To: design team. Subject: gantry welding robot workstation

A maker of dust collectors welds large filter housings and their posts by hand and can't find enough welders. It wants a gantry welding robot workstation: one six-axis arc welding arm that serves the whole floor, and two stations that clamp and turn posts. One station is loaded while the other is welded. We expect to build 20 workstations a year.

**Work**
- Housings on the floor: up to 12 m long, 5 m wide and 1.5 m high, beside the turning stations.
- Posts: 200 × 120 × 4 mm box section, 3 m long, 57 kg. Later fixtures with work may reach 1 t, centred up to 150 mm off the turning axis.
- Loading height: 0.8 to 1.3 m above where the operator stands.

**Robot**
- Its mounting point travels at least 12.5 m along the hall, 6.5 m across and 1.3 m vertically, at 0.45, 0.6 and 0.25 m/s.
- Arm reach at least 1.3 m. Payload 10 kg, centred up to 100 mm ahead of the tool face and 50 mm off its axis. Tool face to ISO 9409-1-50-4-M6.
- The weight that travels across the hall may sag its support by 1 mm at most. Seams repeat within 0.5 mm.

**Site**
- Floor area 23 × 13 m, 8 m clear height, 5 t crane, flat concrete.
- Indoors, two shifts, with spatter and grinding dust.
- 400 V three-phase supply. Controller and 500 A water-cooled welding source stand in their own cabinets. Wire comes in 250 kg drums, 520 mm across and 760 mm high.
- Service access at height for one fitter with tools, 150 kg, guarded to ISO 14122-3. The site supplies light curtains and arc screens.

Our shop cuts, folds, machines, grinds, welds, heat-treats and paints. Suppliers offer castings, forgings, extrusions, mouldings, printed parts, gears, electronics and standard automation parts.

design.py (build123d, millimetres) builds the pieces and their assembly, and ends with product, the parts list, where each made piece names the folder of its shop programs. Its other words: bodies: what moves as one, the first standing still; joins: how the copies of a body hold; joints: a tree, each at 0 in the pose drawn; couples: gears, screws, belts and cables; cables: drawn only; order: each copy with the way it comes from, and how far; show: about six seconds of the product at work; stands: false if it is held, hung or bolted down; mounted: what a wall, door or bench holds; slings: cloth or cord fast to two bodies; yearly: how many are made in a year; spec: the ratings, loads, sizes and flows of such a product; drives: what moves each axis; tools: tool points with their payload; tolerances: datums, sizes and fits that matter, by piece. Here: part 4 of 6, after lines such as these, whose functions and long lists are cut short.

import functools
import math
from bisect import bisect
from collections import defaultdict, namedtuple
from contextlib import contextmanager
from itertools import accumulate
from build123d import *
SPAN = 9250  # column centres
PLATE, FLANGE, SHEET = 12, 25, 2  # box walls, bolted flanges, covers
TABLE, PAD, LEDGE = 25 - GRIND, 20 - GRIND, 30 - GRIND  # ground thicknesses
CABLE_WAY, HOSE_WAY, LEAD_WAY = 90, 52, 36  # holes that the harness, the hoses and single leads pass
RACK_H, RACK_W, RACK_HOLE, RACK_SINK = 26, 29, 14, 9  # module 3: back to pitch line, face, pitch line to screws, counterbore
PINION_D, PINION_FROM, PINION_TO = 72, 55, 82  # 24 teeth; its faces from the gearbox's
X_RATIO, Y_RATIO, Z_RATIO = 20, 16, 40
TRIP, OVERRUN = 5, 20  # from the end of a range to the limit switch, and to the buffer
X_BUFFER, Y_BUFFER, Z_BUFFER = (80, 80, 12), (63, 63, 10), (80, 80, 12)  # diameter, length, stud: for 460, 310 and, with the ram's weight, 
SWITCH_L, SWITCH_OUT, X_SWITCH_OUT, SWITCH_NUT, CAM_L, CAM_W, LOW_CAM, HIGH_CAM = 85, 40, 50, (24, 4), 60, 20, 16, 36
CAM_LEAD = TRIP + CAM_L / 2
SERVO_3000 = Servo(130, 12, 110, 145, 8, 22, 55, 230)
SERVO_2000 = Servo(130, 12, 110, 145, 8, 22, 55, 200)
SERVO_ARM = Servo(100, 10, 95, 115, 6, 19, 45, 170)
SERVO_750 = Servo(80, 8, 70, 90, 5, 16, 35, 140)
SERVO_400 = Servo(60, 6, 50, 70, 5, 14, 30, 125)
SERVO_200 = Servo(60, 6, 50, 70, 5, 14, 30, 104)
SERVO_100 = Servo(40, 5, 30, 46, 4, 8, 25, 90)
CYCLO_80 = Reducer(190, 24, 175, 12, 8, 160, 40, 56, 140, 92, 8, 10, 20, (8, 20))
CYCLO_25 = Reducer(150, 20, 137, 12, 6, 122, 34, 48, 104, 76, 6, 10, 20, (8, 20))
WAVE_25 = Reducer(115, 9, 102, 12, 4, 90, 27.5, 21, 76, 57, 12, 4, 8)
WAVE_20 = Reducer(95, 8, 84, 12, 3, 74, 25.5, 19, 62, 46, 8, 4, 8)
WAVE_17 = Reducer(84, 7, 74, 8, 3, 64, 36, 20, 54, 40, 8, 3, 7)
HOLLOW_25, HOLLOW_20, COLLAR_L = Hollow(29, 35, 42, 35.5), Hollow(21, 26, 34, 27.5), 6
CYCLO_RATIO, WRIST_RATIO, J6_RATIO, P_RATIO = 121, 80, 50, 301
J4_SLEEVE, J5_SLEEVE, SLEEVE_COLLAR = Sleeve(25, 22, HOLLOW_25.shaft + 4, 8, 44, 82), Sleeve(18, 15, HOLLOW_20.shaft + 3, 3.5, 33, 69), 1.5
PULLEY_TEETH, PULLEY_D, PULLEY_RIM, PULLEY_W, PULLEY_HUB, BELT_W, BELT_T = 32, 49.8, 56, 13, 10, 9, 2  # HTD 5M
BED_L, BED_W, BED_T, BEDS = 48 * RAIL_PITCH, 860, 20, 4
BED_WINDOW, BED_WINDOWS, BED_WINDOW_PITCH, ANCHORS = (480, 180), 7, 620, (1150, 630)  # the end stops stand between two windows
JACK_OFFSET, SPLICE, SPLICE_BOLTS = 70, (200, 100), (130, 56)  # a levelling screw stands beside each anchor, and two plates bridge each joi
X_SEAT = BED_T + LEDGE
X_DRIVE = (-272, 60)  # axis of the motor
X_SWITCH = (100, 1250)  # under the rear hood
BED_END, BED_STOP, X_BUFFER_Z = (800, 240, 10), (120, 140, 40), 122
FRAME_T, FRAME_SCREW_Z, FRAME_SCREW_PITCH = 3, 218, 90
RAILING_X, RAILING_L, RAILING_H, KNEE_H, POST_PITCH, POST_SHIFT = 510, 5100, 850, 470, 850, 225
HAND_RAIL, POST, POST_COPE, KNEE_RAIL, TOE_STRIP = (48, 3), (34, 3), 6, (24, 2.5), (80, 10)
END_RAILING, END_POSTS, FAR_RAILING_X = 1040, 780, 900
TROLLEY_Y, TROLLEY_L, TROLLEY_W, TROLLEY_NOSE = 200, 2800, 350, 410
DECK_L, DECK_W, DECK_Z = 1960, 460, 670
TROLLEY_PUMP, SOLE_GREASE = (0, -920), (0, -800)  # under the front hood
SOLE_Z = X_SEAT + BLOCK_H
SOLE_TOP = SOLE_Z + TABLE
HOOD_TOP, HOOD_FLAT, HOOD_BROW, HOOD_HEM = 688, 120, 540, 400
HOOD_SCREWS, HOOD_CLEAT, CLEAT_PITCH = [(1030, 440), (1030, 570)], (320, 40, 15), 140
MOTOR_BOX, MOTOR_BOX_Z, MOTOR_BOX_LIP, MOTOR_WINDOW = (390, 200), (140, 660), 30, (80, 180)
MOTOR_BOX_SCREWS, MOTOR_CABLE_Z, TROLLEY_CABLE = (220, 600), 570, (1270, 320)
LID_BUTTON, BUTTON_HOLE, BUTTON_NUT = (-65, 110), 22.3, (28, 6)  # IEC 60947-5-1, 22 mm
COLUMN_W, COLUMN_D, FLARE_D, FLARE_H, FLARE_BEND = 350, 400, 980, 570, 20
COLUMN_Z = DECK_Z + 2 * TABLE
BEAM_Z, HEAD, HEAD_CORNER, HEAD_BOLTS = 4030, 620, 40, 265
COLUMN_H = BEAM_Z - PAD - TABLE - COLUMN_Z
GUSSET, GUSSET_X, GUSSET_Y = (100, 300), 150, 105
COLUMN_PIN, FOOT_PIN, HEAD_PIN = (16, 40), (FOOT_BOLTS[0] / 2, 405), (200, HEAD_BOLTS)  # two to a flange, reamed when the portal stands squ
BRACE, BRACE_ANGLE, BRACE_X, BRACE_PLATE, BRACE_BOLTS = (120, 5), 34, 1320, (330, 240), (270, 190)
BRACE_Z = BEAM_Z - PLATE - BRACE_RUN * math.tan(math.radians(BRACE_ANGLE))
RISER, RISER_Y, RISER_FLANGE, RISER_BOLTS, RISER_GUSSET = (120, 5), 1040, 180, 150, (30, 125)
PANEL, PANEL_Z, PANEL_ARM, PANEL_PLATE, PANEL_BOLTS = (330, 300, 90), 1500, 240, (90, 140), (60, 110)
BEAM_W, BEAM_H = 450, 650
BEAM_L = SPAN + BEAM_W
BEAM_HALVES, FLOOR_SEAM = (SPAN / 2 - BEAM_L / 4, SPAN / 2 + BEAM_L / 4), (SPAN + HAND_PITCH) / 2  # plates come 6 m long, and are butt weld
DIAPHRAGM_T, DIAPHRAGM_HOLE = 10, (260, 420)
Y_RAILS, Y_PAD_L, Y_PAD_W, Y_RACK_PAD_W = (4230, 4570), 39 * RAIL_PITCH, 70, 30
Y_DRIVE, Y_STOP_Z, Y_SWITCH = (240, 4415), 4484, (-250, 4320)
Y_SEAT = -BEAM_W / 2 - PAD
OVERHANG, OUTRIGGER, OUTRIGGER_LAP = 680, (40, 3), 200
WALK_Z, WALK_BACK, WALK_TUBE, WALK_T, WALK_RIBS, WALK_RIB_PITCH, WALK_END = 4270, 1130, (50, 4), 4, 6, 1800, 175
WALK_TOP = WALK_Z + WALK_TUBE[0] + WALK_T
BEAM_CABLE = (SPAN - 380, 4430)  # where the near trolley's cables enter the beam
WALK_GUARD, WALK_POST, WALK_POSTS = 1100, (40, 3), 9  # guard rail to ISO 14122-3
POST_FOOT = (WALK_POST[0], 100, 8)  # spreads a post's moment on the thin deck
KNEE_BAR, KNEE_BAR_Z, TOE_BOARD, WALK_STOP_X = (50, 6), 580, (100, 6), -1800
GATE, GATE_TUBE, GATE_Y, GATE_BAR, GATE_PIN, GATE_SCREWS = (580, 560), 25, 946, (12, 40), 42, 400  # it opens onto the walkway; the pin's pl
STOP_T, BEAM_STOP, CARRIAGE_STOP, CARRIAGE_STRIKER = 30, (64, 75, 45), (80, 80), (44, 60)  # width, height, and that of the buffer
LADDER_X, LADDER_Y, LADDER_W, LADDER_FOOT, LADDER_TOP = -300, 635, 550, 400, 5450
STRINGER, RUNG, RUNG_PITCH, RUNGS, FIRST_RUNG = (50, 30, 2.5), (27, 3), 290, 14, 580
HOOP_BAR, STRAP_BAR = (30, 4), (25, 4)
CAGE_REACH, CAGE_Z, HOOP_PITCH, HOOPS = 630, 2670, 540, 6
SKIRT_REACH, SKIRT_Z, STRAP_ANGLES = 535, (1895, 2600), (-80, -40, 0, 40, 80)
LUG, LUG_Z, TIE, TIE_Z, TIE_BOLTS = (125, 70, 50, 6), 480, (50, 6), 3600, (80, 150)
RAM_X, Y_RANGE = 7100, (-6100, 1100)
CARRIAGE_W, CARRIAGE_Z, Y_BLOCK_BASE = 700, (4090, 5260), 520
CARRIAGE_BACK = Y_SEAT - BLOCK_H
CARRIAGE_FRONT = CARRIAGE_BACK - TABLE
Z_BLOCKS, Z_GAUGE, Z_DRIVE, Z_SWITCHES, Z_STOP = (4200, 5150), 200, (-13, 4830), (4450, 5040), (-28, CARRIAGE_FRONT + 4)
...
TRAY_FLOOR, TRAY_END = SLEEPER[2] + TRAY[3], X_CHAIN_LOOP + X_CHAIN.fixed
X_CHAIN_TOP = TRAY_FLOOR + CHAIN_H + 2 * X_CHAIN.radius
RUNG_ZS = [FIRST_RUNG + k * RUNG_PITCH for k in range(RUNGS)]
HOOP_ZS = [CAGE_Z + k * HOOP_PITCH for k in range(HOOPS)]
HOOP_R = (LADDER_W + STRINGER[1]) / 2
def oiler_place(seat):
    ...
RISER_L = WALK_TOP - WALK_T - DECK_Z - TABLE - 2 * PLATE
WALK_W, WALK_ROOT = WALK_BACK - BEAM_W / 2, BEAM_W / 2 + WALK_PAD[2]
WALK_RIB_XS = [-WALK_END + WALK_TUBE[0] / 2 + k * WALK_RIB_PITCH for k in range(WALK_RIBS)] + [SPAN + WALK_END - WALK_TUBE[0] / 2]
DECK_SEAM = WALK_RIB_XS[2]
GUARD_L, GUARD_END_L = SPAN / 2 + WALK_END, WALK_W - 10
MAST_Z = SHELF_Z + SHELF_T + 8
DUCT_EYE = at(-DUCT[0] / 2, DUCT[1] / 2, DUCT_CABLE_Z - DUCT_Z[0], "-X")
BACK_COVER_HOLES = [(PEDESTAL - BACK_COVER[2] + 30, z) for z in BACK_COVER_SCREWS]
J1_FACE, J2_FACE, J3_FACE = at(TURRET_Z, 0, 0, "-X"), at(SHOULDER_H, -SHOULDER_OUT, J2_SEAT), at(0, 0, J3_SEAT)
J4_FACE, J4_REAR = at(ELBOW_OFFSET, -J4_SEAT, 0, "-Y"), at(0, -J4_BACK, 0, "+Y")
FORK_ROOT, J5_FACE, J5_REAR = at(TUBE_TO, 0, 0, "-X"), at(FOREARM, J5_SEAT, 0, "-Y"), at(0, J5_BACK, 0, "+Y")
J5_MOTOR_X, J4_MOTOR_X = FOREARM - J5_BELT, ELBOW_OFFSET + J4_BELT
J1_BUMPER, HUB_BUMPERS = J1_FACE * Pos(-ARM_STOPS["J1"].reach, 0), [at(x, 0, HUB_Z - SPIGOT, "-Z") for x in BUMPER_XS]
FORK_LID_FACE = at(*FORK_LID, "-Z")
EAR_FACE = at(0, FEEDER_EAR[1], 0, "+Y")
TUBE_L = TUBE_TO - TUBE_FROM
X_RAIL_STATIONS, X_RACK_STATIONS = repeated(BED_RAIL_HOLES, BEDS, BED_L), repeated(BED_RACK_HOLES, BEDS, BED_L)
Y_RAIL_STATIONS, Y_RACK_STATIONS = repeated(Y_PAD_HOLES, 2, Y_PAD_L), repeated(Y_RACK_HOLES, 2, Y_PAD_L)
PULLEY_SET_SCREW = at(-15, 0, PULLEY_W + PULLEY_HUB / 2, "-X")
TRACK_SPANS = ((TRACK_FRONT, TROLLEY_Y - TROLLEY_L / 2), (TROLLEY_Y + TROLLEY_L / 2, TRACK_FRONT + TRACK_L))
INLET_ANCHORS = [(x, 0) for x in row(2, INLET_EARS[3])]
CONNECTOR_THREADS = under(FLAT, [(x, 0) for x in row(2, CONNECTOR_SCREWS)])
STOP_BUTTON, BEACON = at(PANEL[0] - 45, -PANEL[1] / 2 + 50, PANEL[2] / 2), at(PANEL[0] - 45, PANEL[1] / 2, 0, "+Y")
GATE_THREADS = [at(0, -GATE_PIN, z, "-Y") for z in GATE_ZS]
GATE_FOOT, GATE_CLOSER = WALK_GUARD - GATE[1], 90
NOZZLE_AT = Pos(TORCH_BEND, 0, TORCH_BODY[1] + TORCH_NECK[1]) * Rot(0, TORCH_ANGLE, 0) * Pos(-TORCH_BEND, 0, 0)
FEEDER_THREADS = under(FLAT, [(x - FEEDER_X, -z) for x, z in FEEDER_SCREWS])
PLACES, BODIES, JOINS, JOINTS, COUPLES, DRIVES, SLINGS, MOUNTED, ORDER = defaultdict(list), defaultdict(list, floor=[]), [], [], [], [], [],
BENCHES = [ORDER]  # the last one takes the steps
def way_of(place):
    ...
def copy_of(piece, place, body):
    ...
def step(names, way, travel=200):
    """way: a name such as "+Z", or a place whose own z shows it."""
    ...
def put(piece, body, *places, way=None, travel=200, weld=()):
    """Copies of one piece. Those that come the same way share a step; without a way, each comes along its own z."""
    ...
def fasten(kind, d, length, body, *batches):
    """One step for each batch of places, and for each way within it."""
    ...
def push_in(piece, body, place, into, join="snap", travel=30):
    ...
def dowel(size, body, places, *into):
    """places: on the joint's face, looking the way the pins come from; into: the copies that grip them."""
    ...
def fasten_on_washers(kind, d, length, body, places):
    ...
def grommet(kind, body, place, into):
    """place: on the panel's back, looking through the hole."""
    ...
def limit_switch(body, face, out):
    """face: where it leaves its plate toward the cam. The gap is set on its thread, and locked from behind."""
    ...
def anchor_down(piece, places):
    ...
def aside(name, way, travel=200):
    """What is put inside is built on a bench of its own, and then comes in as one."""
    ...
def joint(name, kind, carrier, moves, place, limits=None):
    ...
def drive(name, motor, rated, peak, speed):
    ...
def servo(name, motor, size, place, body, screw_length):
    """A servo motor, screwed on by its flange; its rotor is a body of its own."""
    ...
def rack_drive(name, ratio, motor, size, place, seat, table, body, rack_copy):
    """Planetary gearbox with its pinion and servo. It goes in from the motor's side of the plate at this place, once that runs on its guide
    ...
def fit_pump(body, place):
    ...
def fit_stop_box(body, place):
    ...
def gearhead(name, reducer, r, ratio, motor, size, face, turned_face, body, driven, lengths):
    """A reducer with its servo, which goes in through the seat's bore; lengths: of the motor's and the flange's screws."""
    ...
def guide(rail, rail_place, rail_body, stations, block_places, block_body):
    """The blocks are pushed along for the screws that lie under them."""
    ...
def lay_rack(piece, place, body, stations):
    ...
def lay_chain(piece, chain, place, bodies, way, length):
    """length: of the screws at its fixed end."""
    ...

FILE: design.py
def equip_track(x, stops):
    fasten("Set screw", 16, 30, "floor", [Pos(x + across, y + along, 30) for y in BED_YS for along, across in JACK_HOLES])
    splices = [at(across, y, BED_T, along="+Y") for y in row(BEDS - 1, BED_L, TRACK_Y) for across in row(2, ANCHORS[1], x)]
    put("Bed splice", "floor", *splices)
    fasten("Hex bolt", 12, 30, "floor", [bolt for splice in splices for bolt in on(splice, corners(*SPLICE_BOLTS), PLATE)])
    anchor_down("Bed anchor", [Pos(x + across, y + along, BED_T) for y in BED_YS for along, across in ANCHOR_HOLES])
    put("Track buffer", "floor", *[stop * Pos(0, X_BUFFER_Z, BED_STOP[2]) for stop in stops], travel=30)
    for rail in RAIL_X:
        blocks = [at(x + rail, y, X_SEAT, along="+Y") for across, y in X_BLOCKS if across == rail]
        guide("X rail", at(x + rail, TRACK_Y, X_SEAT, along="+Y"), "floor", X_RAIL_STATIONS, blocks, "portal")
    return lay_rack("X rack", at(x + RACK_X, TRACK_Y, X_SEAT, along="+Y"), "floor", X_RACK_STATIONS)


def build_trolley(side, x, rack_copy):
    place, top = Pos(x, 0, SOLE_Z), Pos(x, 0, SOLE_TOP)
    with aside(f"{side} trolley", "+Z", 400):
        sole = put("Trolley sole", "portal", place)
        sides = put("Trolley side", "portal", *[at(x + dx, 0, 0, "+X") for dx in (-TROLLEY_W / 2, TROLLEY_W / 2 - PLATE)], way="+Z", weld=sole)
        put("Trolley bulkhead", "portal", *[at(x, y + PLATE / 2, (DECK_Z + SOLE_TOP) / 2, "-Y") for y in row(2, FLARE_D - 2 * FLANGE)], way="+Z", travel=600, weld=sole + sides)
        put("Trolley end", "portal", *[at(x, y + PLATE / 2, 0, "-Y") for y in row(2, TROLLEY_L - PLATE, TROLLEY_Y)], way="+Z", travel=400, weld=sole + sides)
        deck = put("Trolley deck", "portal", Pos(x, 0, DECK_Z), weld=sides)
        put("Hood cleat", "portal", *[Pos(x, TROLLEY_Y, HOOD_TOP - HOOD_CLEAT[2]) * Rot(0, 0, turn) for turn in (0, 180)], weld=deck)
        put("Pinion oiler", "portal", place * oiler_place(X_GEARBOX), travel=20)
        grommet("Sole", "portal", place * Pos(*SOLE_GREASE), *sole)
        fit_pump("portal", top * Pos(*TROLLEY_PUMP))
        limit_switch("portal", at(x + X_SWITCH[0], X_SWITCH[1], SOLE_Z, "-Z"), X_SWITCH_OUT)
        grommet("Wall", "portal", at(x + PLATE - TROLLEY_W / 2, X_DRIVE[1], MOTOR_CABLE_Z, "-X"), sides[0])
        if side == "far":
            grommet("Wall", "portal", at(x + TROLLEY_W / 2 - PLATE, *TROLLEY_CABLE, "+X"), sides[1])
    fasten("Cap screw", 12, 40, "portal", on(top, X_BLOCK_HOLES))
    motor = rack_drive(f"X {side}", X_RATIO, "Servo 3 kW", SERVO_3000, place, X_GEARBOX, *sole, "portal", rack_copy)
    drive("X", motor, 5000, 14000, 500)  # one a side, geared electronically
    return deck

def build_column(side, place, rear_face, deck):
    top, turn = place * Pos(0, 0, COLUMN_H), Rot(0, 0, 180)
    with aside(f"{side} column", "+Z"):
        outer = put("Column outer side", "portal", place * at(-COLUMN_W / 2, 0, 0, "+X"))
        faces = [put(piece, "portal", place * half * at(up="+X"), way=place * at(up="+X"), weld=outer)[0] for piece, half in ((rear_face, FLAT), ("Column face", turn))]
        inner = put("Column inner side", "portal", place * at(COLUMN_W / 2 - PLATE, 0, 0, "+X"), weld=faces)
        foot = put("Column foot", "portal", place * Pos(0, 0, -TABLE), way="-Z", weld=outer + inner)
        head = put("Column head", "portal", top, weld=outer + inner + faces)
        for half, face, wall in zip((FLAT, turn), faces, inner + outer):
            put("Column gusset", "portal", *[top * half * at(x - PLATE / 2, COLUMN_D / 2, 0, "+X") for x in row(2, 2 * GUSSET_X)], way="-Z", weld=[face, *head])
            put("Column gusset", "portal", *[top * half * at(COLUMN_W / 2, y + PLATE / 2, 0, "-Y") for y in row(2, 2 * GUSSET_Y)], way="-Z", weld=[wall, *head])
    fasten_on_washers("Hex bolt", 20, 50, "portal", on(place, FOOT_HOLES))
    dowel(COLUMN_PIN, "portal", on(place, opposite(*FOOT_PIN), -TABLE), *foot, *deck)


def build_riser():
    foot = Pos(SPAN, RISER_Y, DECK_Z + TABLE)
    with aside("riser", "+Z"):
        tube = put("Riser", "portal", foot * Pos(0, 0, PLATE))
        put("Riser foot", "portal", foot, way="-Z", weld=tube)
        top = foot * Pos(0, 0, PLATE + RISER_L)
        head = put("Riser head", "portal", top, weld=tube)
        for side in (top * Rot(0, 0, turn) for turn in range(0, 360, 90)):
            put("Riser gusset", "portal", side * at(RISER[0] / 2, PLATE / 2, 0, "-Y"), way="-Z", weld=tube + head)
    fasten("Hex bolt", 10, 30, "portal", on(foot, corners(RISER_BOLTS, RISER_BOLTS), PLATE))


COLUMNS = {"near": Pos(0, 0, COLUMN_Z), "far": Pos(SPAN, 0, COLUMN_Z) * Rot(0, 0, 180)}


def build_walkway(webs):
    z = WALK_Z + WALK_TUBE[0] / 2
    pads = [put("Walkway pad", "portal", at(x, BEAM_W / 2, z, "+Y"), weld=[webs[x > SPAN / 2]])[0] for x in WALK_RIB_XS]
    ribs = [put("Walkway rib" if k else "Walkway end rib", "portal", at(x, WALK_ROOT, z, "+Y"), weld=[pad])[0] for k, (x, pad) in enumerate(zip(WALK_RIB_XS, pads))]
    for k, x in enumerate(WALK_RIB_XS[:WALK_RIBS - 1]):
        put("Walkway edge", "portal", at(x + WALK_TUBE[0] / 2, WALK_BACK - WALK_TUBE[0] / 2, z, "+X"), way="+Y", weld=ribs[k:k + 2])
    decks = put("Walkway near deck", "portal", Pos(0, 0, WALK_TOP - WALK_T), weld=ribs[:3] + webs[:1])
    decks += put("Walkway far deck", "portal", Pos(0, 0, WALK_TOP - WALK_T), weld=ribs[2:] + webs)
    for k, deck in zip((2, 1), decks):
        put("Chain tray", "portal", at(Y_CHAIN_LOOP + Y_CHAIN.fixed - k * TRAY[0], Y_CHAIN_Y, WALK_TOP, "-X", "-Y"), way="+Z", weld=[deck])
    brackets = put("Rest bracket", "portal", *[at(x, BEAM_W / 2, REST_Z - REST[2], "+X") for x in row(REST_BRACKETS, REST_PITCH, REST_X + REST[0] / 2)], way="+Y", weld=webs[1:])
    put("Chain rest", "portal", at(REST_X, Y_CHAIN_Y, REST_Z, "-Y"), way="+Z", weld=brackets)
    build_guard(decks)


GATE_POST = Pos(WALK_POST[0] / 2 - WALK_END, GATE_Y, WALK_TOP)
GATE_PLACE = GATE_POST * at(WALK_POST[0] / 2 + GATE_PIN, along="-Y")
GUARD_XS = row(2, GUARD_L, SPAN / 2)
WALK_STOPS = [at(x + WALK_STOP_X, WALK_BACK, WALK_TOP + KNEE_BAR_Z, "-Y") for x in GUARD_XS]


def raise_post(piece, place, deck):
    return put(piece, "portal", place * Pos(0, 0, POST_FOOT[2]), weld=put("Post foot", "portal", place, weld=[deck]))[0]


def build_guard(decks):
    half, end, middle = WALK_POST[0] / 2, SPAN + WALK_END, WALK_POSTS // 2
    xs, rail_z = row(WALK_POSTS, 2 * (GUARD_L - half) / (WALK_POSTS - 1), SPAN / 2), WALK_TOP + WALK_GUARD - half
    posts = [raise_post("Guard post", Pos(x, WALK_BACK - half, WALK_TOP), decks[x > DECK_SEAM]) for x in xs]
    ends = [posts[-1], raise_post("Guard post", at(end - half, WALK_BACK - GUARD_END_L + half, WALK_TOP, along="-X"), decks[1])]
    raise_post("Gate post", GATE_POST * Rot(0, 0, 180), decks[0])
    for x, bay in zip(GUARD_XS, (posts[:middle + 1], posts[middle:])):
        put("Guard rail", "portal", at(x - GUARD_L / 2, WALK_BACK - half, rail_z, "+X"), way="+Z", weld=bay)
        put("Knee bar", "portal", at(x, WALK_BACK, WALK_TOP + KNEE_BAR_Z, "+Y"), weld=bay)
        put("Toe board", "portal", at(x, WALK_BACK, WALK_TOP + TOE_BOARD[0] / 2, "+Y"), weld=bay)
    put("End guard rail", "portal", at(end - half, WALK_BACK - GUARD_END_L, rail_z, "+Y"), way="+Z", weld=[ends[1], "Guard rail-2"])
    put("End knee bar", "portal", at(end, WALK_BACK - GUARD_END_L / 2, WALK_TOP + KNEE_BAR_Z, "+X"), weld=ends)
    put("End toe board", "portal", at(end, WALK_BACK - GUARD_END_L / 2, WALK_TOP + TOE_BOARD[0] / 2, "+X"), weld=ends)


def equip_walkway():
    gate = [copy_of("Gate hinge", GATE_PLACE, "portal"), copy_of("Gate leaf", GATE_PLACE, "gate")]
    step(gate, "+X")
    fasten("Cap screw", 8, 50, "portal", [GATE_PLACE * screw * Pos(0, 0, WALK_POST[0]) for screw in GATE_THREADS])
    joint("gate", "hinge", "portal", "gate", GATE_PLACE * Pos(0, 0, GATE_FOOT), (0, 90))
    JOINTS[-1]["holds_by"] = "hand"  # it shuts itself
    for place in WALK_STOPS:
        fit_stop_box("portal", place)


def build_beam():
    middle, front = BEAM_Z + BEAM_H / 2, -BEAM_W / 2
    with aside("beam", "+Z"):
        floors = put("Beam near floor", "portal", Pos(0, 0, BEAM_Z))
        floors += put("Beam far floor", "portal", Pos(0, 0, BEAM_Z), weld=floors)
        frames, webs, rears, roofs = ([], []), [], [], []
        for piece, xs in (("Beam diaphragm", DIAPHRAGM_XS), ("Beam end", row(2, BEAM_L - DIAPHRAGM_T, SPAN / 2))):
            for x in xs:
                frames[x > SPAN / 2].extend(put(piece, "portal", at(x - DIAPHRAGM_T / 2, 0, middle, "+X"), way="+Z", weld=[floors[x > FLOOR_SEAM]]))
        for x, floor, ribs, piece in zip(BEAM_HALVES, floors, frames, ("Beam web", "Beam cable web")):
            webs += put("Beam web", "portal", at(x, front + PLATE, middle, "-Y"), weld=[floor, *ribs, *webs])
            rears += put(piece, "portal", at(x, -front, middle, "-Y"), way="+Y", weld=[floor, *ribs, *rears])
            roofs += put("Beam roof", "portal", Pos(x, 0, BEAM_Z + BEAM_H - PLATE), weld=[webs[-1], rears[-1], *roofs])
        rack_z = Y_DRIVE[1] - PINION_D / 2
        for x, column, floor, web in zip(Y_PAD_XS, COLUMNS.values(), floors, webs):
            put("Beam seat", "portal", column * Pos(0, 0, COLUMN_H + TABLE), way="-Z", weld=[floor])
            put("Beam rail pad", "portal", *[at(x, front, z, "-Y") for z in Y_RAILS], weld=[web])
            put("Beam rack pad", "portal", at(x, front, rack_z - RACK_HOLE, "-Y"), weld=[web])
        stops = []
        for limit, side, end, web in zip(Y_RANGE, (-1, 1), (-OVERHANG, SPAN + OVERHANG - DIAPHRAGM_T), webs):
            inward, along = ("+X", "+Z") if side < 0 else ("-X", "-Z")
            stops.append(at(RAM_X + limit + side * (CARRIAGE_W / 2 + OVERRUN + Y_BUFFER[1] + STOP_T), front, Y_STOP_Z, inward, along))
            put("Beam stop", "portal", stops[-1], way="-Y", weld=[web])
            put("High cam", "portal", at(RAM_X + Y_SWITCH[0] + limit + side * CAM_LEAD, front, Y_SWITCH[1] + CAM_W / 2, "-Z"), way="-Y", weld=[web])
            tubes = put("Outrigger", "portal", *[at(end + DIAPHRAGM_T * (side < 0), front - OUTRIGGER[0] / 2, z, inward) for z in Y_RAILS], way="-Y", weld=[web])
            put("Bellows end", "portal", at(end, 0, 0, "+X"), way="-X" if side < 0 else "+X", weld=tubes)
        build_walkway(rears)
        equip_walkway()
        put("Beam buffer", "portal", *[stop * Pos(0, BEAM_STOP[2], STOP_T) for stop in stops], travel=25)
        grommet("Wall", "portal", at(BEAM_CABLE[0], BEAM_W / 2 - PLATE, BEAM_CABLE[1], "+Y"), rears[1])
        for rail in Y_RAILS:
            guide("Y rail", at(SPAN / 2, Y_SEAT, rail, "-Y"), "portal", Y_RAIL_STATIONS, [at(RAM_X + x, Y_SEAT, z, "-Y") for x, z in Y_BLOCKS if z == rail], "carriage")
        rack_copy = lay_rack("Y rack", at(SPAN / 2, Y_SEAT, rack_z, "-Y"), "portal", Y_RACK_STATIONS)
    for k, place in enumerate(COLUMNS.values(), 1):
        for edge in HEAD_ROWS:
            fasten_on_washers("Hex bolt", 20, 45, "portal", on(place, edge, BEAM_Z - COLUMN_Z))
        dowel(COLUMN_PIN, "portal", on(place, opposite(*HEAD_PIN), COLUMN_H + TABLE), f"Column head-{k}", f"Beam seat-{k}")
    fasten("Hex bolt", 10, 16, "portal", on(FLAT, corners(RISER_BOLTS, RISER_BOLTS, SPAN, RISER_Y), WALK_TOP))
    grommet("Deck", "portal", Pos(SPAN, RISER_Y, WALK_TOP - WALK_T - PLATE), "Riser head-1")
    return rack_copy


def build_brace(side, column):
    ground = column * Pos(0, 0, -COLUMN_Z)
    ends = [ground * at(COLUMN_W / 2, 0, BRACE_Z, "+X", "+Z"), ground * at(BRACE_X, 0, BEAM_Z, "-Z")]
    with aside(f"{side} brace", ground * Rot(0, 135, 0)):
        tube = put("Brace", "portal", ground * Pos(COLUMN_W / 2 + PLATE, 0, BRACE_Z) * Rot(0, 90 - BRACE_ANGLE, 0))
        for end in ends:
            put("Brace plate", "portal", end, way=end * at(up="-Z"), weld=tube)
    fasten("Hex bolt", 12, 25, "portal", [bolt for end in ends for bolt in on(end, corners(*BRACE_BOLTS), PLATE)])


CONNECTOR_PLACE = at(RAM_X + RAM / 2 - RAM_WALL, RAM_Y, CONNECTOR_Z, "-X", "+Z")


def build_ram():
    back = put("Ram back", "ram", at(RAM_X, RAM_BACK - PAD, 0, "+Y", "-X"))
    shell = put("Ram shell", "ram", Pos(RAM_X, RAM_Y, RAM_Z), way="-Y", weld=back)
    put("Ram side", "ram", at(RAM_X + RAM / 2 - RAM_WALL, 0, 0, "+X"), weld=back + shell)
    put("Ram foot", "ram", Pos(RAM_X, RAM_Y, RAM_FOOT_Z), way="-Z", weld=back + shell)
    put("Ram cap", "ram", Pos(RAM_X, RAM_Y, RAM_TOP - RAM_CAP), weld=shell)
    put("Low cam", "ram", *[at(RAM_X + Z_DRIVE[0] - CAM_W / 2, RAM_BACK, z - limit - math.copysign(CAM_LEAD, limit), "+X", "-Z") for z, limit in zip(Z_SWITCHES, Z_RANGE[::-1])], way="+Y", weld=back)
    grommet("Ram", "ram", at(RAM_X, RAM_BACK - RAM + RAM_WALL, DUCT_CABLE_Z - CABLE_WAY, "-Y"), *shell)
    for kind, z in zip(("Hose", "Conduit"), RAM_PORTS):
        grommet(kind, "ram", at(RAM_X - RAM / 2 + RAM_WALL, RAM_Y - 40, z, "-X"), *shell)
    connector = copy_of("Arm connector", CONNECTOR_PLACE, "ram")
    BENCHES[-1].append({"put": [connector], "path": [[RAM_WALL + CONNECTOR[2] / 2 - RAM / 2, 0, 0], [0, 0, RAM_FOOT_Z - CONNECTOR_Z - CONNECTOR[0]]]})
    fasten("Button screw", 6, 16, "ram", [CONNECTOR_PLACE * screw * Pos(0, 0, RAM_WALL) for screw in CONNECTOR_THREADS])
    rack_copy = lay_rack("Z rack", at(RAM_X + Z_RACK_X, RAM_BACK, Z_RACK[1], "+Y", "-Z"), "ram", Z_RACK_HOLES)
    for rail in row(2, Z_GAUGE):
        blocks = [at(RAM_X + x, RAM_BACK, z, "+Y", "+Z") for x, z in Z_BLOCK_AT if x == rail]
        guide("Z rail", at(RAM_X + rail, RAM_BACK, Z_RAIL[1], "+Y", "+Z"), "ram", Z_RAIL_HOLES, blocks, "carriage")
    strikers = [at(RAM_X + Z_STOP[0], RAM_BACK, z, "+Y", "+Z") for z in STRIKER_ZS]
    put("Ram striker", "ram", *strikers)
    fasten("Cap screw", 12, 120, "ram", [screw for place in strikers for screw in on(place, corners(*STRIKER_BOLTS), STRIKER[2])])
    return rack_copy


SHELF = Pos(RAM_X, 0, SHELF_Z + SHELF_T)
CARRIAGE, CARRIAGE_FACE = at(RAM_X, CARRIAGE_BACK, 0, "-Y"), at(RAM_X, CARRIAGE_FRONT, 0, "-Y")


def build_slide(y_rack):
    """Ram and carriage are joined on the floor, and lifted onto the beam's blocks as one."""
    with aside("slide", "-Y", 1200):
        z_rack = build_ram()
        with aside("carriage", "+Y"):
            table = put("Carriage plate", "carriage", CARRIAGE)
            shelf = put("Carriage shelf", "carriage", Pos(RAM_X, 0, SHELF_Z), way="+Y", weld=table)
            put("Shelf rib", "carriage", *[at(RAM_X + x - SHELF_T / 2, CARRIAGE_BACK, SHELF_Z, "+X") for x in row(2, 2 * SHELF_RIB_X)], way="+Y", weld=table + shelf)
            chocks = put("Drum chock", "carriage", *[SHELF * Pos(*DRUM_AT) * Rot(0, 0, turn) * at(DRUM[0] / 2 + 0.5, 0, 0, "-Y") for turn in row(3, 120, 90)], way="+Z", weld=shelf)
            put("Carriage striker", "carriage", *[at(RAM_X + x - STOP_T / 2, CARRIAGE_BACK, Y_STOP_Z, "+X", "-Z") for x in row(2, CARRIAGE_W - STOP_T)], way="+Y", weld=table)
            put("Carriage edge rib", "carriage", *[at(x - PLATE / 2, 0, 0, "+X") for x in row(2, CARRIAGE_W - PLATE, RAM_X)], way="-Y", weld=table)
            put("Carriage cross rib", "carriage", Pos(RAM_X, CARRIAGE_BACK + CROSS_RIB / 2, Z_BLOCKS[1] - SHELF_T / 2), way="+Y", travel=20, weld=table)
            stops = [at(RAM_X + Z_STOP[0], Z_STOP[1], z, up) for z, up in zip(CARRIAGE_Z, ("-Z", "+Z"))]
            put("Carriage stop", "carriage", *stops, weld=table)
            put("Ram buffer", "carriage", *[stop * Pos(0, 0, STOP_T) for stop in stops], travel=25)
            for face in (at(RAM_X + Y_SWITCH[0], CARRIAGE_BACK, Y_SWITCH[1], "+Y"), *on(CARRIAGE_FACE, [(Z_DRIVE[0], z) for z in Z_SWITCHES])):
                limit_switch("carriage", face, SWITCH_OUT)
            grommet("Carriage", "carriage", CARRIAGE_FACE * Pos(*CARRIAGE_CABLE, -TABLE), *table)
            for hole in on(SHELF, SHELF_CABLES, -SHELF_T):
                grommet("Shelf", "carriage", hole, *shelf)
            put("Pinion oiler", "carriage", *[CARRIAGE * oiler_place(seat) for seat in (Y_GEARBOX, Z_GEARBOX)], travel=20)
        fasten("Cap screw", 12, 40, "carriage", under(CARRIAGE_FACE, Z_BLOCK_HOLES, -TABLE))
        z_motor = rack_drive("Z", Z_RATIO, "Servo 3 kW", SERVO_3000, CARRIAGE, Z_GEARBOX, *table, "carriage", z_rack)
    fasten("Cap screw", 12, 40, "carriage", on(CARRIAGE_FACE, Y_BLOCK_HOLES))
    y_motor = rack_drive("Y", Y_RATIO, "Servo 2 kW", SERVO_2000, CARRIAGE, Y_GEARBOX, *table, "carriage", y_rack)
    joint("Y", "slide", "portal", "carriage", at(RAM_X, CARRIAGE_BACK, sum(Y_RAILS) / 2, "+X"), Y_RANGE)
    joint("Z", "slide", "carriage", "ram", Pos(RAM_X, CARRIAGE_FRONT, sum(Z_BLOCKS) / 2), Z_RANGE)
    drive("Y", y_motor, 2600, 7500, 700)
    drive("Z", z_motor, 9700, 20000, 280)
    return shelf


BASE = at(RAM_X, RAM_Y, RAM_FOOT_Z, "-Z", "+Y")
TURRET = at(RAM_X, RAM_Y, RAM_FOOT_Z, "+X", "-Z")
LOWER = TURRET * Pos(SHOULDER_H, -SHOULDER_OUT) * Rot(0, 0, POSE["J2"])
ELBOW = LOWER * Pos(LOWER_ARM, 0) * Rot(0, 0, POSE["J3"])
FORK = ELBOW * Pos(ELBOW_OFFSET, 0) * Rot(0, 0, -90) * Rot(-90, 0, 0)
WRIST = FORK * Pos(FOREARM, 0) * Rot(0, POSE["J5"], 0)
HAND_AXIS = WRIST * at(up="+X", along="-Z")
TORCH = HAND_AXIS * Pos(0, 0, HAND + SENSOR[1])
FEEDER_PLACE = ELBOW * J4_REAR * EAR_FACE * Pos(FEEDER_X, 0)
J4_MOTOR, J5_MOTOR = ELBOW * J4_REAR * at(J4_MOTOR_X, 0, MOTOR_PLATE_T, "-Z"), FORK * J5_REAR * Pos(J5_MOTOR_X, 0)


def arm_joint(name, carrier, moves, place, motor, rated, peak, speed):
    """speed: with the servo at its top speed, 4,000 to 5,400 rpm."""
    joint(name, "hinge", carrier, moves, place, [limit - POSE.get(name, 0) for limit in LIMITS[name]])
    drive(name, motor, rated, peak, speed)


def hollow_reducer(name, r, hollow, face, turned_face, body, driven, length):
    """A hollow strain wave unit with its pulley; gives the pulley and its place."""
    wheel = face * at(0, 0, -r.back - COLLAR_L, "-Z")
    with aside(f"{name} reducer", face, 70):
        parts = [copy_of(f"{name} reducer case", face, body), copy_of(f"{name} reducer output", turned_face, driven), copy_of(f"{name} reducer input", face, f"{name} input")]
        step(parts, face)
        pulley_copy, = put(f"{name} pulley", f"{name} input", wheel, travel=20)
        fasten("Cap screw", 3, 12, f"{name} input", on(wheel, circle(hollow.pcd, 6), PULLEY_W - 5))
    fasten("Cap screw", r.screw, length, body, on(face, circle(r.pcd, r.n), r.thick))
    joint(f"{name} input", "hinge", body, f"{name} input", face)
    COUPLES.append({"follows": f"{name} input", "drive": name, "ratio": -WRIST_RATIO, "between": [parts[2], parts[1]], "unit": True})
    return pulley_copy, wheel


def motor_pulley(name, place, motor):
    wheel, = put("Motor pulley", f"{name} rotor", place, way=motor, travel=40)
    fasten("Set screw", 4, 8, f"{name} rotor", [place * PULLEY_SET_SCREW])
    return wheel


def lay_belt(name, body, place):
    copy = copy_of(f"{name} belt", place, body)
    BENCHES[-1].append({"put": [copy], "in_place": "threaded"})
    return copy


def belt_drive(name, belt, driven, driver):
    COUPLES.append({"follows": f"{name} rotor", "drive": f"{name} input", "between": [driver, driven], "belt": belt})


def build_main_axes():
    base, = put("Arm base", "ram", BASE)
    for y in BASE_PORT_YS:
        push_in("Port bush", "ram", BASE * at(0, y, BASE_PORT[1], "+X"), base, "press", 40)
    face = BASE * Pos(0, 0, BASE_H)
    motor = gearhead("J1", "Large cycloid", CYCLO_80, CYCLO_RATIO, "Arm servo 2 kW", SERVO_ARM, face, face, "ram", "turret", (20, 55))
    arm_joint("J1", "ram", "turret", face, motor, 620, 1500, 200)
    with aside("turret", face, 40):
        put("Turret", "turret", TURRET)
        put("Arm bumper", "turret", TURRET * J1_BUMPER, travel=20)
    fasten_on_washers("Cap screw", 10, 40, "turret", under(TURRET * J1_FACE, circle(CYCLO_80.out_pcd, CYCLO_80.out_n), -TURRET_FLOOR))
    motor = gearhead("J2", "Large cycloid", CYCLO_80, CYCLO_RATIO, "Arm servo 2 kW", SERVO_ARM, TURRET * J2_FACE, LOWER * Pos(0, 0, J2_SEAT), "turret", "lower arm", (20, 55))
    arm_joint("J2", "turret", "lower arm", LOWER * Pos(0, 0, HUB_Z), motor, 620, 1500, 200)
    with aside("lower arm", LOWER, 40):
        put("Lower arm", "lower arm", LOWER)
        put("Arm bumper", "lower arm", *[LOWER * place for place in HUB_BUMPERS], travel=20)
    with aside("elbow", ELBOW * at(up="-Z"), 40):
        put("Elbow", "elbow", ELBOW)
        motor = gearhead("J3", "Small cycloid", CYCLO_25, CYCLO_RATIO, "Servo 750 W", SERVO_750, ELBOW * J3_FACE, LOWER * Pos(LOWER_ARM, 0, J3_SEAT), "elbow", "lower arm", (16, 45))
    COUPLES[-1]["ratio"] *= -1  # here the case turns and the output stands
    arm_joint("J3", "lower arm", "elbow", ELBOW * Pos(0, 0, HUB_Z), motor, 230, 600, 220)
    for hub, piece in zip(HUBS, ("Shoulder cap", "Elbow cap")):
        fasten_on_washers("Cap screw", 10, 35, "lower arm", on(LOWER, circle(hub.reducer.out_pcd, hub.reducer.out_n, x=hub.x), HUB_FLOOR))
        cap, = put(piece, "lower arm", LOWER * Pos(hub.x, 0, hub.face), travel=20)
        fasten("Button screw", 4, 10, "lower arm", on(LOWER, circle(hub.circle, 4, x=hub.x), hub.face + CAP_T))
        grommet("Cap", "lower arm", LOWER * Pos(hub.x, 0, hub.face), cap)


def build_wrist_axes():
    driven, wheel = hollow_reducer("J4", WAVE_25, HOLLOW_25, ELBOW * J4_FACE, FORK * at(J4_SEAT, 0, 0, "+X"), "elbow", "forearm", 16)
    belt = lay_belt("J4", "elbow", wheel * Pos(J4_BELT / 2, 0))
    with aside("J4 drive", ELBOW * J4_REAR, 50):
        grommet("Feeder", "elbow", ELBOW * J4_REAR * Pos(ELBOW_OFFSET, 0), *put("Feeder plate", "elbow", ELBOW * J4_REAR))
        motor = servo("J4", "Servo 400 W", SERVO_400, J4_MOTOR, "elbow", 12)
        driver = motor_pulley("J4", wheel * Pos(J4_BELT, 0), J4_MOTOR)
    fasten("Cap screw", 5, 16, "elbow", on(ELBOW * J4_REAR, J4_PLATE_SCREWS, MOTOR_PLATE_T))
    belt_drive("J4", belt, driven, driver)
    arm_joint("J4", "elbow", "forearm", ELBOW * J4_FACE, motor, 60, 135, 400)
    tube = FORK * at(TUBE_FROM, 0, 0, "+X")
    put("Forearm tube", "forearm", tube, travel=20)
    fasten("Cap screw", 4, 16, "forearm", on(tube, circle(WAVE_25.out_pcd, WAVE_25.out_n), TUBE_WALL))
    push_in("Forearm sleeve", "forearm", tube * Pos(0, 0, TUBE_WALL), "Forearm tube-1", "glue", TUBE_L + J4_SLEEVE.length)
    put("Wrist fork", "forearm", FORK, way=tube, travel=20)
    fasten("Cap screw", 6, 25, "forearm", *zip(under(tube, circle(TUBE_PCD, 8), TUBE_L - TUBE_WALL)))
    driven, wheel = hollow_reducer("J5", WAVE_20, HOLLOW_20, FORK * J5_FACE, WRIST * at(0, J5_SEAT, 0, "-Y"), "forearm", "wrist", 16)
    with aside("J5 drive", J5_MOTOR, 120):
        grommet("Plate", "forearm", J5_MOTOR * Pos(J5_CABLE, 0), *put("Wrist motor plate", "forearm", J5_MOTOR))
        motor = servo("J5", "Servo 200 W", SERVO_200, J5_MOTOR * Rot(0, 0, 90), "forearm", 12)
        driver = motor_pulley("J5", J5_MOTOR * Rot(0, 0, 90) * Pos(0, 0, J5_SEAT + WAVE_20.back + COLLAR_L - J5_BACK), J5_MOTOR)
    fasten("Cap screw", 4, 12, "forearm", on(J5_MOTOR, corners(*J5_PLATE_SCREWS), MOTOR_PLATE_T))
    belt_drive("J5", lay_belt("J5", "forearm", wheel * Pos(-J5_BELT / 2, 0)), driven, driver)
    arm_joint("J5", "forearm", "wrist", WRIST * at(0, WRIST_FACE, 0, "+Y"), motor, 32, 74, 400)
    COUPLES[-2]["ratio"] *= -1  # J5 is counted about the reducer's back
    put("Belt cover", "forearm", FORK * J5_REAR, travel=50)
    fasten("Cap screw", 4, 16, "forearm", on(FORK * J5_REAR, BELT_COVER_SCREWS, 8))
    lid = HAND_AXIS * at(0, -WRIST_FLAT, 0, "-Y", "+Z")
    put("Wrist housing", "wrist", HAND_AXIS, way=lid, travel=20)
    fasten("Cap screw", 4, 12, "wrist", on(lid, circle(WAVE_20.out_pcd, WAVE_20.out_n), -WRIST_FLAT - WRIST_SEAT))
    push_in("Wrist sleeve", "wrist", lid * Pos(0, 0, -WRIST_FLAT - WRIST_SEAT), "Wrist housing-1", "glue", 2 * WRIST_FLAT + J5_SLEEVE.length)
    face = HAND_AXIS * Pos(0, 0, J6_SEAT) * Rot(0, 0, 180)  # the motor's sockets face the lid
    motor = gearhead("J6", "J6 reducer", WAVE_17, -J6_RATIO, "Servo 100 W", SERVO_100, face, face, "wrist", "hand", (12, 12))
    arm_joint("J6", "wrist", "hand", face, motor, 10, 30, 600)
    for body, place in (("forearm", FORK * FORK_LID_FACE), ("wrist", lid * Pos(WRIST_LID_Z, 0))):  # J5 and J6 are plugged in first, through these windows
        put("Wrist lid", body, place, travel=20)
        fasten("Button screw", 3, 8, body, on(place, corners(*WRIST_LID_SCREWS), SHEET))
    flange = HAND_AXIS * Pos(0, 0, HAND - TOOL_T)
    put("Tool flange", "hand", flange, travel=20)
    fasten("Cap screw", 3, 12, "hand", on(flange, circle(WAVE_17.out_pcd, WAVE_17.out_n), TOOL_T - TOOL_SINK[1]))


MAST_HEAD = Pos(RAM_X + MAST_AT[0], MAST_AT[1], MAST_TOP) * Rot(0, 0, MAST_TURN)
GUIDE_PLACE = MAST_HEAD * at(0, 1.5 * MAST[0] - MAST_REACH, 0, "-Z")


def build_welding_set(shelf):
    flange = HAND_AXIS * Pos(0, 0, HAND)
    push_in("Dowel 6x12", "hand", flange * Pos(TOOL_PCD / 2, 0, -6), "Tool flange-1", "press")  # m6 in H7 is only a light drive fit; the sensor shuts it in
    put("Collision sensor", "hand", flange, travel=20)
    fasten("Cap screw", 6, 16, "hand", on(flange, circle(TOOL_PCD, 4), 10))
    step([copy_of("Torch body", TORCH, "hand"), copy_of("Torch neck", TORCH, "hand"), copy_of("Torch nozzle", TORCH * NOZZLE_AT, "hand")], TORCH, 20)
    fasten("Cap screw", 4, 12, "hand", on(TORCH, circle(TOOL_PCD, 4, 0), 6))
    put("Wire feeder", "elbow", FEEDER_PLACE, travel=40)
    fasten("Cap screw", 6, 16, "elbow", [FEEDER_PLACE * screw * Pos(0, 0, MOTOR_PLATE_T) for screw in FEEDER_THREADS])
    foot = SHELF * Pos(*MAST_AT)
    half, stay_z = MAST[0] / 2, MAST[0] - MAST_STAY[1]
    with aside("mast", "+Z"):
        post = put("Mast", "carriage", MAST_HEAD * Pos(0, 0, MAST_Z - MAST_TOP))
        put("Mast foot", "carriage", foot, way="-Z", weld=post)
        jib = put("Mast jib", "carriage", MAST_HEAD * at(0, half, half, "-Y"), way="+Z", weld=post)
        stay = put("Mast stay", "carriage", MAST_HEAD * at(0, -half, stay_z - half, "-Y"), weld=post)
        put("Mast strut", "carriage", MAST_HEAD * Pos(0, -MAST_STAY[1], stay_z), way=MAST_HEAD * at(up="-X"), weld=jib + stay)
        put("Conduit guide", "carriage", GUIDE_PLACE, travel=60)
        put("Nut M8", "carriage", GUIDE_PLACE * at(0, 0, -MAST[0], "-Z"), travel=20)
    fasten("Cap screw", 8, 16, "carriage", on(foot, corners(*MAST_BOLTS), 8))
    fit_pump("carriage", SHELF * Pos(*PUMP_AT))
    drum = copy_of("Wire drum", SHELF * Pos(*DRUM_AT), "carriage")
    ORDER.append({"put": [drum], "path": [[0, 0, CHOCK[1] + 100], [0, WALK_BACK + DRUM[0] / 2, 0]]})
    hood, = put("Drum hood", "carriage", SHELF * Pos(*DRUM_AT, DRUM[1]))
    JOINS.extend([[drum, shelf[0], "rests"], [hood, drum, "rests"]])


RAM_FACE = at(RAM_X, RAM_BACK - RAM, 0, "-Y")
BOARD_PLACE = at(RAM_X, RAM_BACK - RAM - SPACER, BOARD_Z, "-Y", "+Z")

def dress_ram():
    put("Board spacer", "ram", *on(BOARD_PLACE, corners(*BOARD_HOLES), -SPACER), travel=20)
    put("Junction board", "ram", BOARD_PLACE, travel=20)
    fasten("Cap screw", 3, 20, "ram", on(BOARD_PLACE, corners(*BOARD_HOLES), BOARD_T))
    cover = Pos(RAM_X, RAM_BACK - RAM, DUCT_Z[0]) * Rot(0, 0, 180)
    with aside("harness cover", "-Y"):
        skin = put("Harness cover", "ram", cover)
        put("Harness cover floor", "ram", cover * Pos(0, 2 * DUCT_T) * Rot(DUCT_TAPER, 0, 0) * Pos(0, 0, -DUCT_T), way="-Z", weld=skin)
        grommet("Cover", "ram", cover * DUCT_EYE * Pos(0, 0, -DUCT_T), *skin)
    with aside("ram cover", "-Y"):
        put("Ram cover lid", "ram", cover * Pos(0, 0, DUCT_Z[1] - DUCT_Z[0]), weld=put("Ram cover", "ram", cover * Pos(0, 0, DUCT_SEAM + 1 - DUCT_Z[0])))
    fasten("Button screw", 6, 12, "ram", on(RAM_FACE, DUCT_HOLES, DUCT_T))
    grommet("Bracket", "ram", at(RAM_X + RAM / 2, DUCT_CABLE_Y, DUCT_CABLE_Z, "+X"), *put("Chain bracket", "ram", Pos(RAM_X + RAM / 2, Z_CHAIN_Y, CHAIN_BRACKET_Z[0]), way="+X"))
    fasten("Cap screw", 8, 16, "ram", on(at(RAM_X + RAM / 2, 0, 0, "+X"), BRACKET_HOLES, CHAIN_BRACKET[2]))
    strap = at(RAM_X - RAM / 2, RAM_Y, RAM_STRAP_Z, "-X")
    put("Ram strap", "ram", strap, travel=20)
    fasten("Cap screw", 8, 16, "ram", on(strap, [(x, 0) for x in row(2, RAM_STRAP_BOLTS)], RAM_STRAP[2]))
    put("Ram clip", "ram", *[at(RAM_X - RAM / 2, RAM_CLIP_Y, z, "-X") for z in RAM_CLIP_ZS], travel=20)
    fasten("Button screw", 6, 16, "ram", [at(RAM_X - RAM / 2 - RAM_CLIP[2], y, z, "-X") for y, z in RAM_CLIP_HOLES])


X_CHAIN_AT = at(SPAN + X_CHAIN_X, X_CHAIN_LOOP, X_CHAIN_TOP - CHAIN_H / 2 - X_CHAIN.radius, "+X")
Y_CHAIN_AT = at(Y_CHAIN_LOOP, Y_CHAIN_Y, (WALK_TOP + TRAY[3] + SHELF_Z) / 2, "-Y")
Z_CHAIN_AT = at(RAM_X + CARRIAGE_CABLE[0], CARRIAGE_FRONT - CHAIN_H / 2 - Z_CHAIN.radius, Z_CHAIN_LOOP, "-X", "-Z")


def lay_trough(start, count, glides):
    x, ends = SPAN + X_CHAIN_X, [start + k * TRAY[0] for k in range(count + 1)]
    seats = [Pos(x, y) for y in (start + CHAIN_END / 2, *ends[1:-1], ends[-1] - CHAIN_END / 2)]
    sleepers = put("Tray sleeper", "floor", *seats)
    MOUNTED.extend(sleepers)
    for k, y in enumerate(ends[:-1]):
        tray = put("Chain tray", "floor", at(x, y, SLEEPER[2], "-Y"), way="+Z", weld=sleepers[k:k + 2])
        if glides:
            put("Chain glide", "floor", at(x, y + TRAY[0], TRAY_FLOOR + GLIDE[1] / 2, "-Y"), way="+Z", weld=tray)
    anchor_down("Floor anchor", [seat * Pos(side, 0, SLEEPER[2]) for seat in seats for side in row(2, SLEEPER_ANCHORS)])


def lay_chains():
    lay_trough(TRAY_END - TRAYS[0] * TRAY[0], TRAYS[0], False)
    lay_trough(TRAY_END + TRAY_GAP, TRAYS[1], True)
    for box in (Pos(*INLET_AT) * Rot(0, 0, -90), Pos(STATION_INLET, STATION[1])):
        MOUNTED.extend(put("Inlet box", "floor", box))
        anchor_down("Floor anchor", on(box, INLET_ANCHORS, INLET_EARS[2]))
    root = at(SPAN + TROLLEY_W / 2, X_CHAIN_END, X_CHAIN_TOP + X_CHAIN_ARM[1] / 2, "+X")
    with aside("chain arm", "+X"):
        put("Chain arm", "portal", root * Pos(0, 0, PLATE), weld=put("Chain arm plate", "portal", root))
    fasten("Cap screw", 10, 25, "portal", on(root, corners(*X_CHAIN_BOLTS), PLATE))
    lay_chain("X cable chain", X_CHAIN, X_CHAIN_AT, ("floor", "portal"), "+Y", 16)
    lay_chain("Y cable chain", Y_CHAIN, Y_CHAIN_AT, ("portal", "carriage"), "-X", 20)
    lay_chain("Z cable chain", Z_CHAIN, Z_CHAIN_AT, ("carriage", "ram"), "+Z", 12)


def fit_bellows(piece, frame, places, bodies, hole_points, way):
    """places: of the frames at its two ends; it runs from the first along that one's z, and is bonded to both."""
    frames = []
    for place, body, screws, z in zip(places, bodies, (on, under), (FRAME_T, 0)):
        frames += put(frame, body, place, way=way)
        fasten("Button screw", 6, 12, body, screws(place, hole_points, z))
    name, = put(piece, min(bodies, key=["floor", "portal", "carriage"].index), places[0] * Pos(0, 0, FRAME_T), way=way, travel=250)
    JOINS.extend([name, other, "glue"] for other in frames)
    SLINGS.append([name, *bodies])


def lid_button(x):
    return Pos(x - TROLLEY_W / 2 - LID_BUTTON[1], X_DRIVE[1] + LID_BUTTON[0], MOTOR_BOX_Z[1] + SHEET)


def cover_trolley(side, x):
    for (start, end), piece, bodies in zip(TRACK_SPANS, ("Front track cover", "Rear track cover"), (("portal", "floor"), ("floor", "portal"))):
        fit_bellows(piece, "Track cover frame", (at(x, end, 0, "-Y"), at(x, start + FRAME_T, 0, "-Y")), bodies, FRAME_HOLES, "+Z")
    for end, turn in (("rear", 0), ("front", 180)):
        hood = Pos(x, TROLLEY_Y) * Rot(0, 0, turn) * at(up="+X")
        with aside(f"{side} {end} hood", "+Z", 320):
            skin = put("Hood skin", "portal", hood)
            put("Hood cheek", "portal", hood * Pos(0, 0, TROLLEY_W / 2), hood * Pos(0, 0, -TROLLEY_W / 2 - SHEET), way="-Z", weld=skin)
        fasten("Button screw", 6, 12, "portal", on(hood, HOOD_SCREWS, TROLLEY_W / 2 + SHEET) + under(hood, HOOD_SCREWS, -TROLLEY_W / 2 - SHEET))
        fasten("Button screw", 6, 12, "portal", [hood * at(y, HOOD_TOP + SHEET, across, "+Y") for across, y in CLEAT_HOLES])
    put("Pinion guard", "portal", Pos(x, 0, SOLE_Z), way="-X")
    fasten("Button screw", 6, 12, "portal", [Pos(x, 0, SOLE_Z) * place * Pos(0, 0, SHEET) for place in PINION_GUARD_HOLES])
    box = at(x - TROLLEY_W / 2, X_DRIVE[1], MOTOR_BOX_Z[0], along="+Y")
    with aside(f"{side} motor box", "-X", 300):
        put("Motor box lid", "portal", box * Pos(0, 0, MOTOR_BOX_Z[1] - MOTOR_BOX_Z[0]), weld=put("Motor box", "portal", box))
        put("Emergency stop button", "portal", lid_button(x), travel=20)
        put("Button nut", "portal", lid_button(x) * at(z=-SHEET, up="-Z"), travel=20)
    fasten("Button screw", 6, 12, "portal", under(at(x - TROLLEY_W / 2, 0, 0, "+X"), MOTOR_BOX_HOLES, -SHEET))


def build_ladder():
    wall, inside = -COLUMN_W / 2, row(2, LADDER_W - STRINGER[1], LADDER_Y)
    lugs = [[at(wall, inside[0], z, "+Z", "+Y"), at(wall, inside[1], z, "-Z", "-Y")] for z in (LUG_Z, WALK_Z + WALK_TUBE[0] / 2)]
    tie = at(wall - TIE[1], 0, TIE_Z, "+X")
    with aside("ladder", "-X", 300):
        stringers = put("Ladder stringer", "portal", *[Pos(LADDER_X, y, LADDER_FOOT) for y in row(2, LADDER_W, LADDER_Y)])
        put("Ladder rung", "portal", *[at(LADDER_X, inside[0], z, "+Y") for z in RUNG_ZS], way="-X", weld=stringers)
        for name, reach, heights in (("Cage", CAGE_REACH, HOOP_ZS), ("Skirt", SKIRT_REACH, SKIRT_Z)):
            centre = Pos(LADDER_X - reach + HOOP_R, LADDER_Y)
            hoops = put(f"{name} hoop", "portal", *[centre * Pos(0, 0, z) for z in heights], way="-X", weld=stringers)
            for turn in STRAP_ANGLES:
                place = centre * Rot(0, 0, 180 + turn) * Pos(HOOP_R + HOOP_BAR[1] + STRAP_BAR[1] / 2, 0, heights[0] - HOOP_BAR[0] / 2)
                put(f"{name} strap", "portal", place, way=place * at(up="+X"), weld=hoops)
        for stringer, places in zip(stringers, zip(*lugs)):
            put("Ladder lug", "portal", *places, way="+X", weld=[stringer])
        stay = put("Ladder stay", "portal", at(wall - TIE[1], LADDER_Y - LADDER_W / 2, TIE_Z, "-X"), way="+X", weld=stringers[:1])
        put("Ladder tie", "portal", tie, weld=stay)
    low, high = [[lug * at(LUG[1] - 25, LUG[3], 0, "+Y") for lug in pair] for pair in lugs]
    fasten("Hex bolt", 10, 20, "portal", low, under(tie, [(y, 0) for y in TIE_BOLTS]))
    fasten("Hex bolt", 10, 70, "portal", high)
    put("Nut M10", "portal", *[bolt * at(z=-LUG[3] - WALK_TUBE[0], up="-Z") for bolt in high], travel=20)


PANEL_PLACE = at(SPAN, -COLUMN_D / 2 - PANEL_ARM - 16, PANEL_Z, "-X", "-Y")


def build_panel():
    root = at(SPAN, -COLUMN_D / 2, PANEL_Z, "-Y")
    with aside("panel arm", "-Y"):
        arm = put("Panel arm", "portal", root * Pos(0, 0, 8))
        put("Panel plate", "portal", root, way="+Y", weld=arm)
        put("Panel plate", "portal", root * Pos(0, 0, 8 + PANEL_ARM), weld=arm)
    fasten("Cap screw", 8, 20, "portal", on(root, corners(*PANEL_BOLTS), 8))
    put("Operator panel", "portal", PANEL_PLACE, way="-Y")
    fasten("Cap screw", 8, 20, "portal", under(root, corners(*PANEL_BOLTS), 8 + PANEL_ARM))
    put("Emergency stop button", "portal", PANEL_PLACE * STOP_BUTTON, travel=20)
    put("Beacon", "portal", PANEL_PLACE * BEACON, travel=20)


def anchor_railing(place, strip, points):
    anchors = [copy_of("Floor anchor", seat, "floor") for seat in on(place, points, TOE_STRIP[1])]
    ORDER.append({"put": anchors, "path": [[0, 0, KNEE_H / 2], [TOE_STRIP[0] * v for v in way_of(place * at(up="+Y"))], [0, 0, RAILING_H]]})
    MOUNTED.extend(strip + anchors)


def plug_rail(piece, rail, place, length, z, ends):
    for end in ends:
        push_in(piece, "floor", place * at(end * length / 2, 0, z, "+X" if end > 0 else "-X"), rail, "press")


def build_side_railing(x, closed):
    """A row of welded panels; closed: end railings take up its hand rail."""
    for y, ends in zip(row(BEDS, RAILING_L, RAILING_Y), ([-1], [], [], [1])):
        place = at(x, y, 0, along="+Y")
        with aside(f"railing {len(PLACES['Railing post'])}", "+Z"):
            strip = put("Toe strip", "floor", place)
            posts = put("Railing post", "floor", *[place * Pos(along, 0, TOE_STRIP[1]) for along in POST_XS], weld=strip)
            knee, = put("Knee rail", "floor", place * at(-RAILING_L / 2, 0, KNEE_H, "+X"), travel=RAILING_L + 10, weld=posts)
            hand, = put("Hand rail", "floor", place * at(-RAILING_L / 2, 0, RAILING_H, "+X"), way="+Z", weld=posts)
            plug_rail("Knee rail plug", knee, place, RAILING_L, KNEE_H, ends)
            plug_rail("Hand rail plug", hand, place, RAILING_L, RAILING_H, [] if closed else ends)
        anchor_railing(place, strip, TOE_HOLES)


def build_end_railing(place):
    with aside(f"railing {len(PLACES['Railing post'])}", "+Z"):
        strip = put("End toe strip", "floor", place)
        posts = put("Railing post", "floor", *[place * Pos(x, 0, TOE_STRIP[1]) for x in END_POST_XS], weld=strip)
        knee, = put("End knee rail", "floor", place * at(-END_RAILING / 2, 0, KNEE_H, "+X"), travel=END_RAILING + 10, weld=posts)
        put("End hand rail", "floor", place * Pos(0, 0, RAILING_H), weld=posts)
        plug_rail("Knee rail plug", knee, place, END_RAILING, KNEE_H, (-1, 1))
    anchor_railing(place, strip, END_TOE_HOLES)


def build_pedestal(place, head_piece, side_pieces=("Pedestal side", "Pedestal side")):
    base = put("Pedestal base", "floor", place * Pos(0, PEDESTAL / 2))
    sides = [put(piece, "floor", place * at(x, 0, 0, "+X"), way="+Z", weld=base)[0] for piece, x in zip(side_pieces, (-PEDESTAL / 2, PEDESTAL / 2 - PLATE))]
    put("Pedestal front", "floor", place * at(0, FLANGE, 0, "-Y"), weld=base + sides)
    head = put(head_piece, "floor", place * at(0, FLANGE, AXIS_H, "-Y"), weld=sides)
    put("Pedestal cap", "floor", place * Pos(0, PEDESTAL / 2, PEDESTAL_H), weld=sides + head)
    return head


def close_pedestal(place, cover):
    fasten("Hex bolt", 12, 35, "floor", on(place, corners(PEDESTAL_BOLTS, PEDESTAL_BOLTS, 0, PEDESTAL / 2), PEDESTAL_BASE_T))
    put(cover, "floor", place * Pos(0, 0, BACK_COVER[0]), way=place * at(up="+Y"), travel=160)
    side = place * at(up="+X")
    fasten("Button screw", 6, 12, "floor", on(side, BACK_COVER_HOLES, PEDESTAL / 2 + SHEET) + under(side, BACK_COVER_HOLES, -PEDESTAL / 2 - SHEET))


STATIONS = {"P1": Pos(*STATION), "P2": Pos(*STATION) * Rot(0, 0, 180)}
STATION_STOPS = {name: at(STATION[0] - PEDESTAL / 2, (place * Pos(0, HEADSTOCK_Y + STOP_BOX_AT[0])).position.Y, PLINTH_TOP + STOP_BOX_AT[1], "-X", "-Y")
                 for name, place in STATIONS.items()}  # both face the loading side


def brush_places(station):
    return [station * at(0, TAILSTOCK_Y - FLANGE, PLINTH_TOP + AXIS_H, "-Y", along) for along in ("+X", "-X")]


def load_fixture(piece, body, places, travel):
    """Brought in beside the plinth, over the fixture, and home along its own z."""
    names, out = [copy_of(piece, place, body) for place in places], [travel * v for v in way_of(places[0])]
    ORDER.append({"put": names, "path": [*[out] * bool(travel), [0, 0, FACEPLATE], [PLINTH[0] / 2, 0, 0], [0, -PLINTH[1], 0]]})
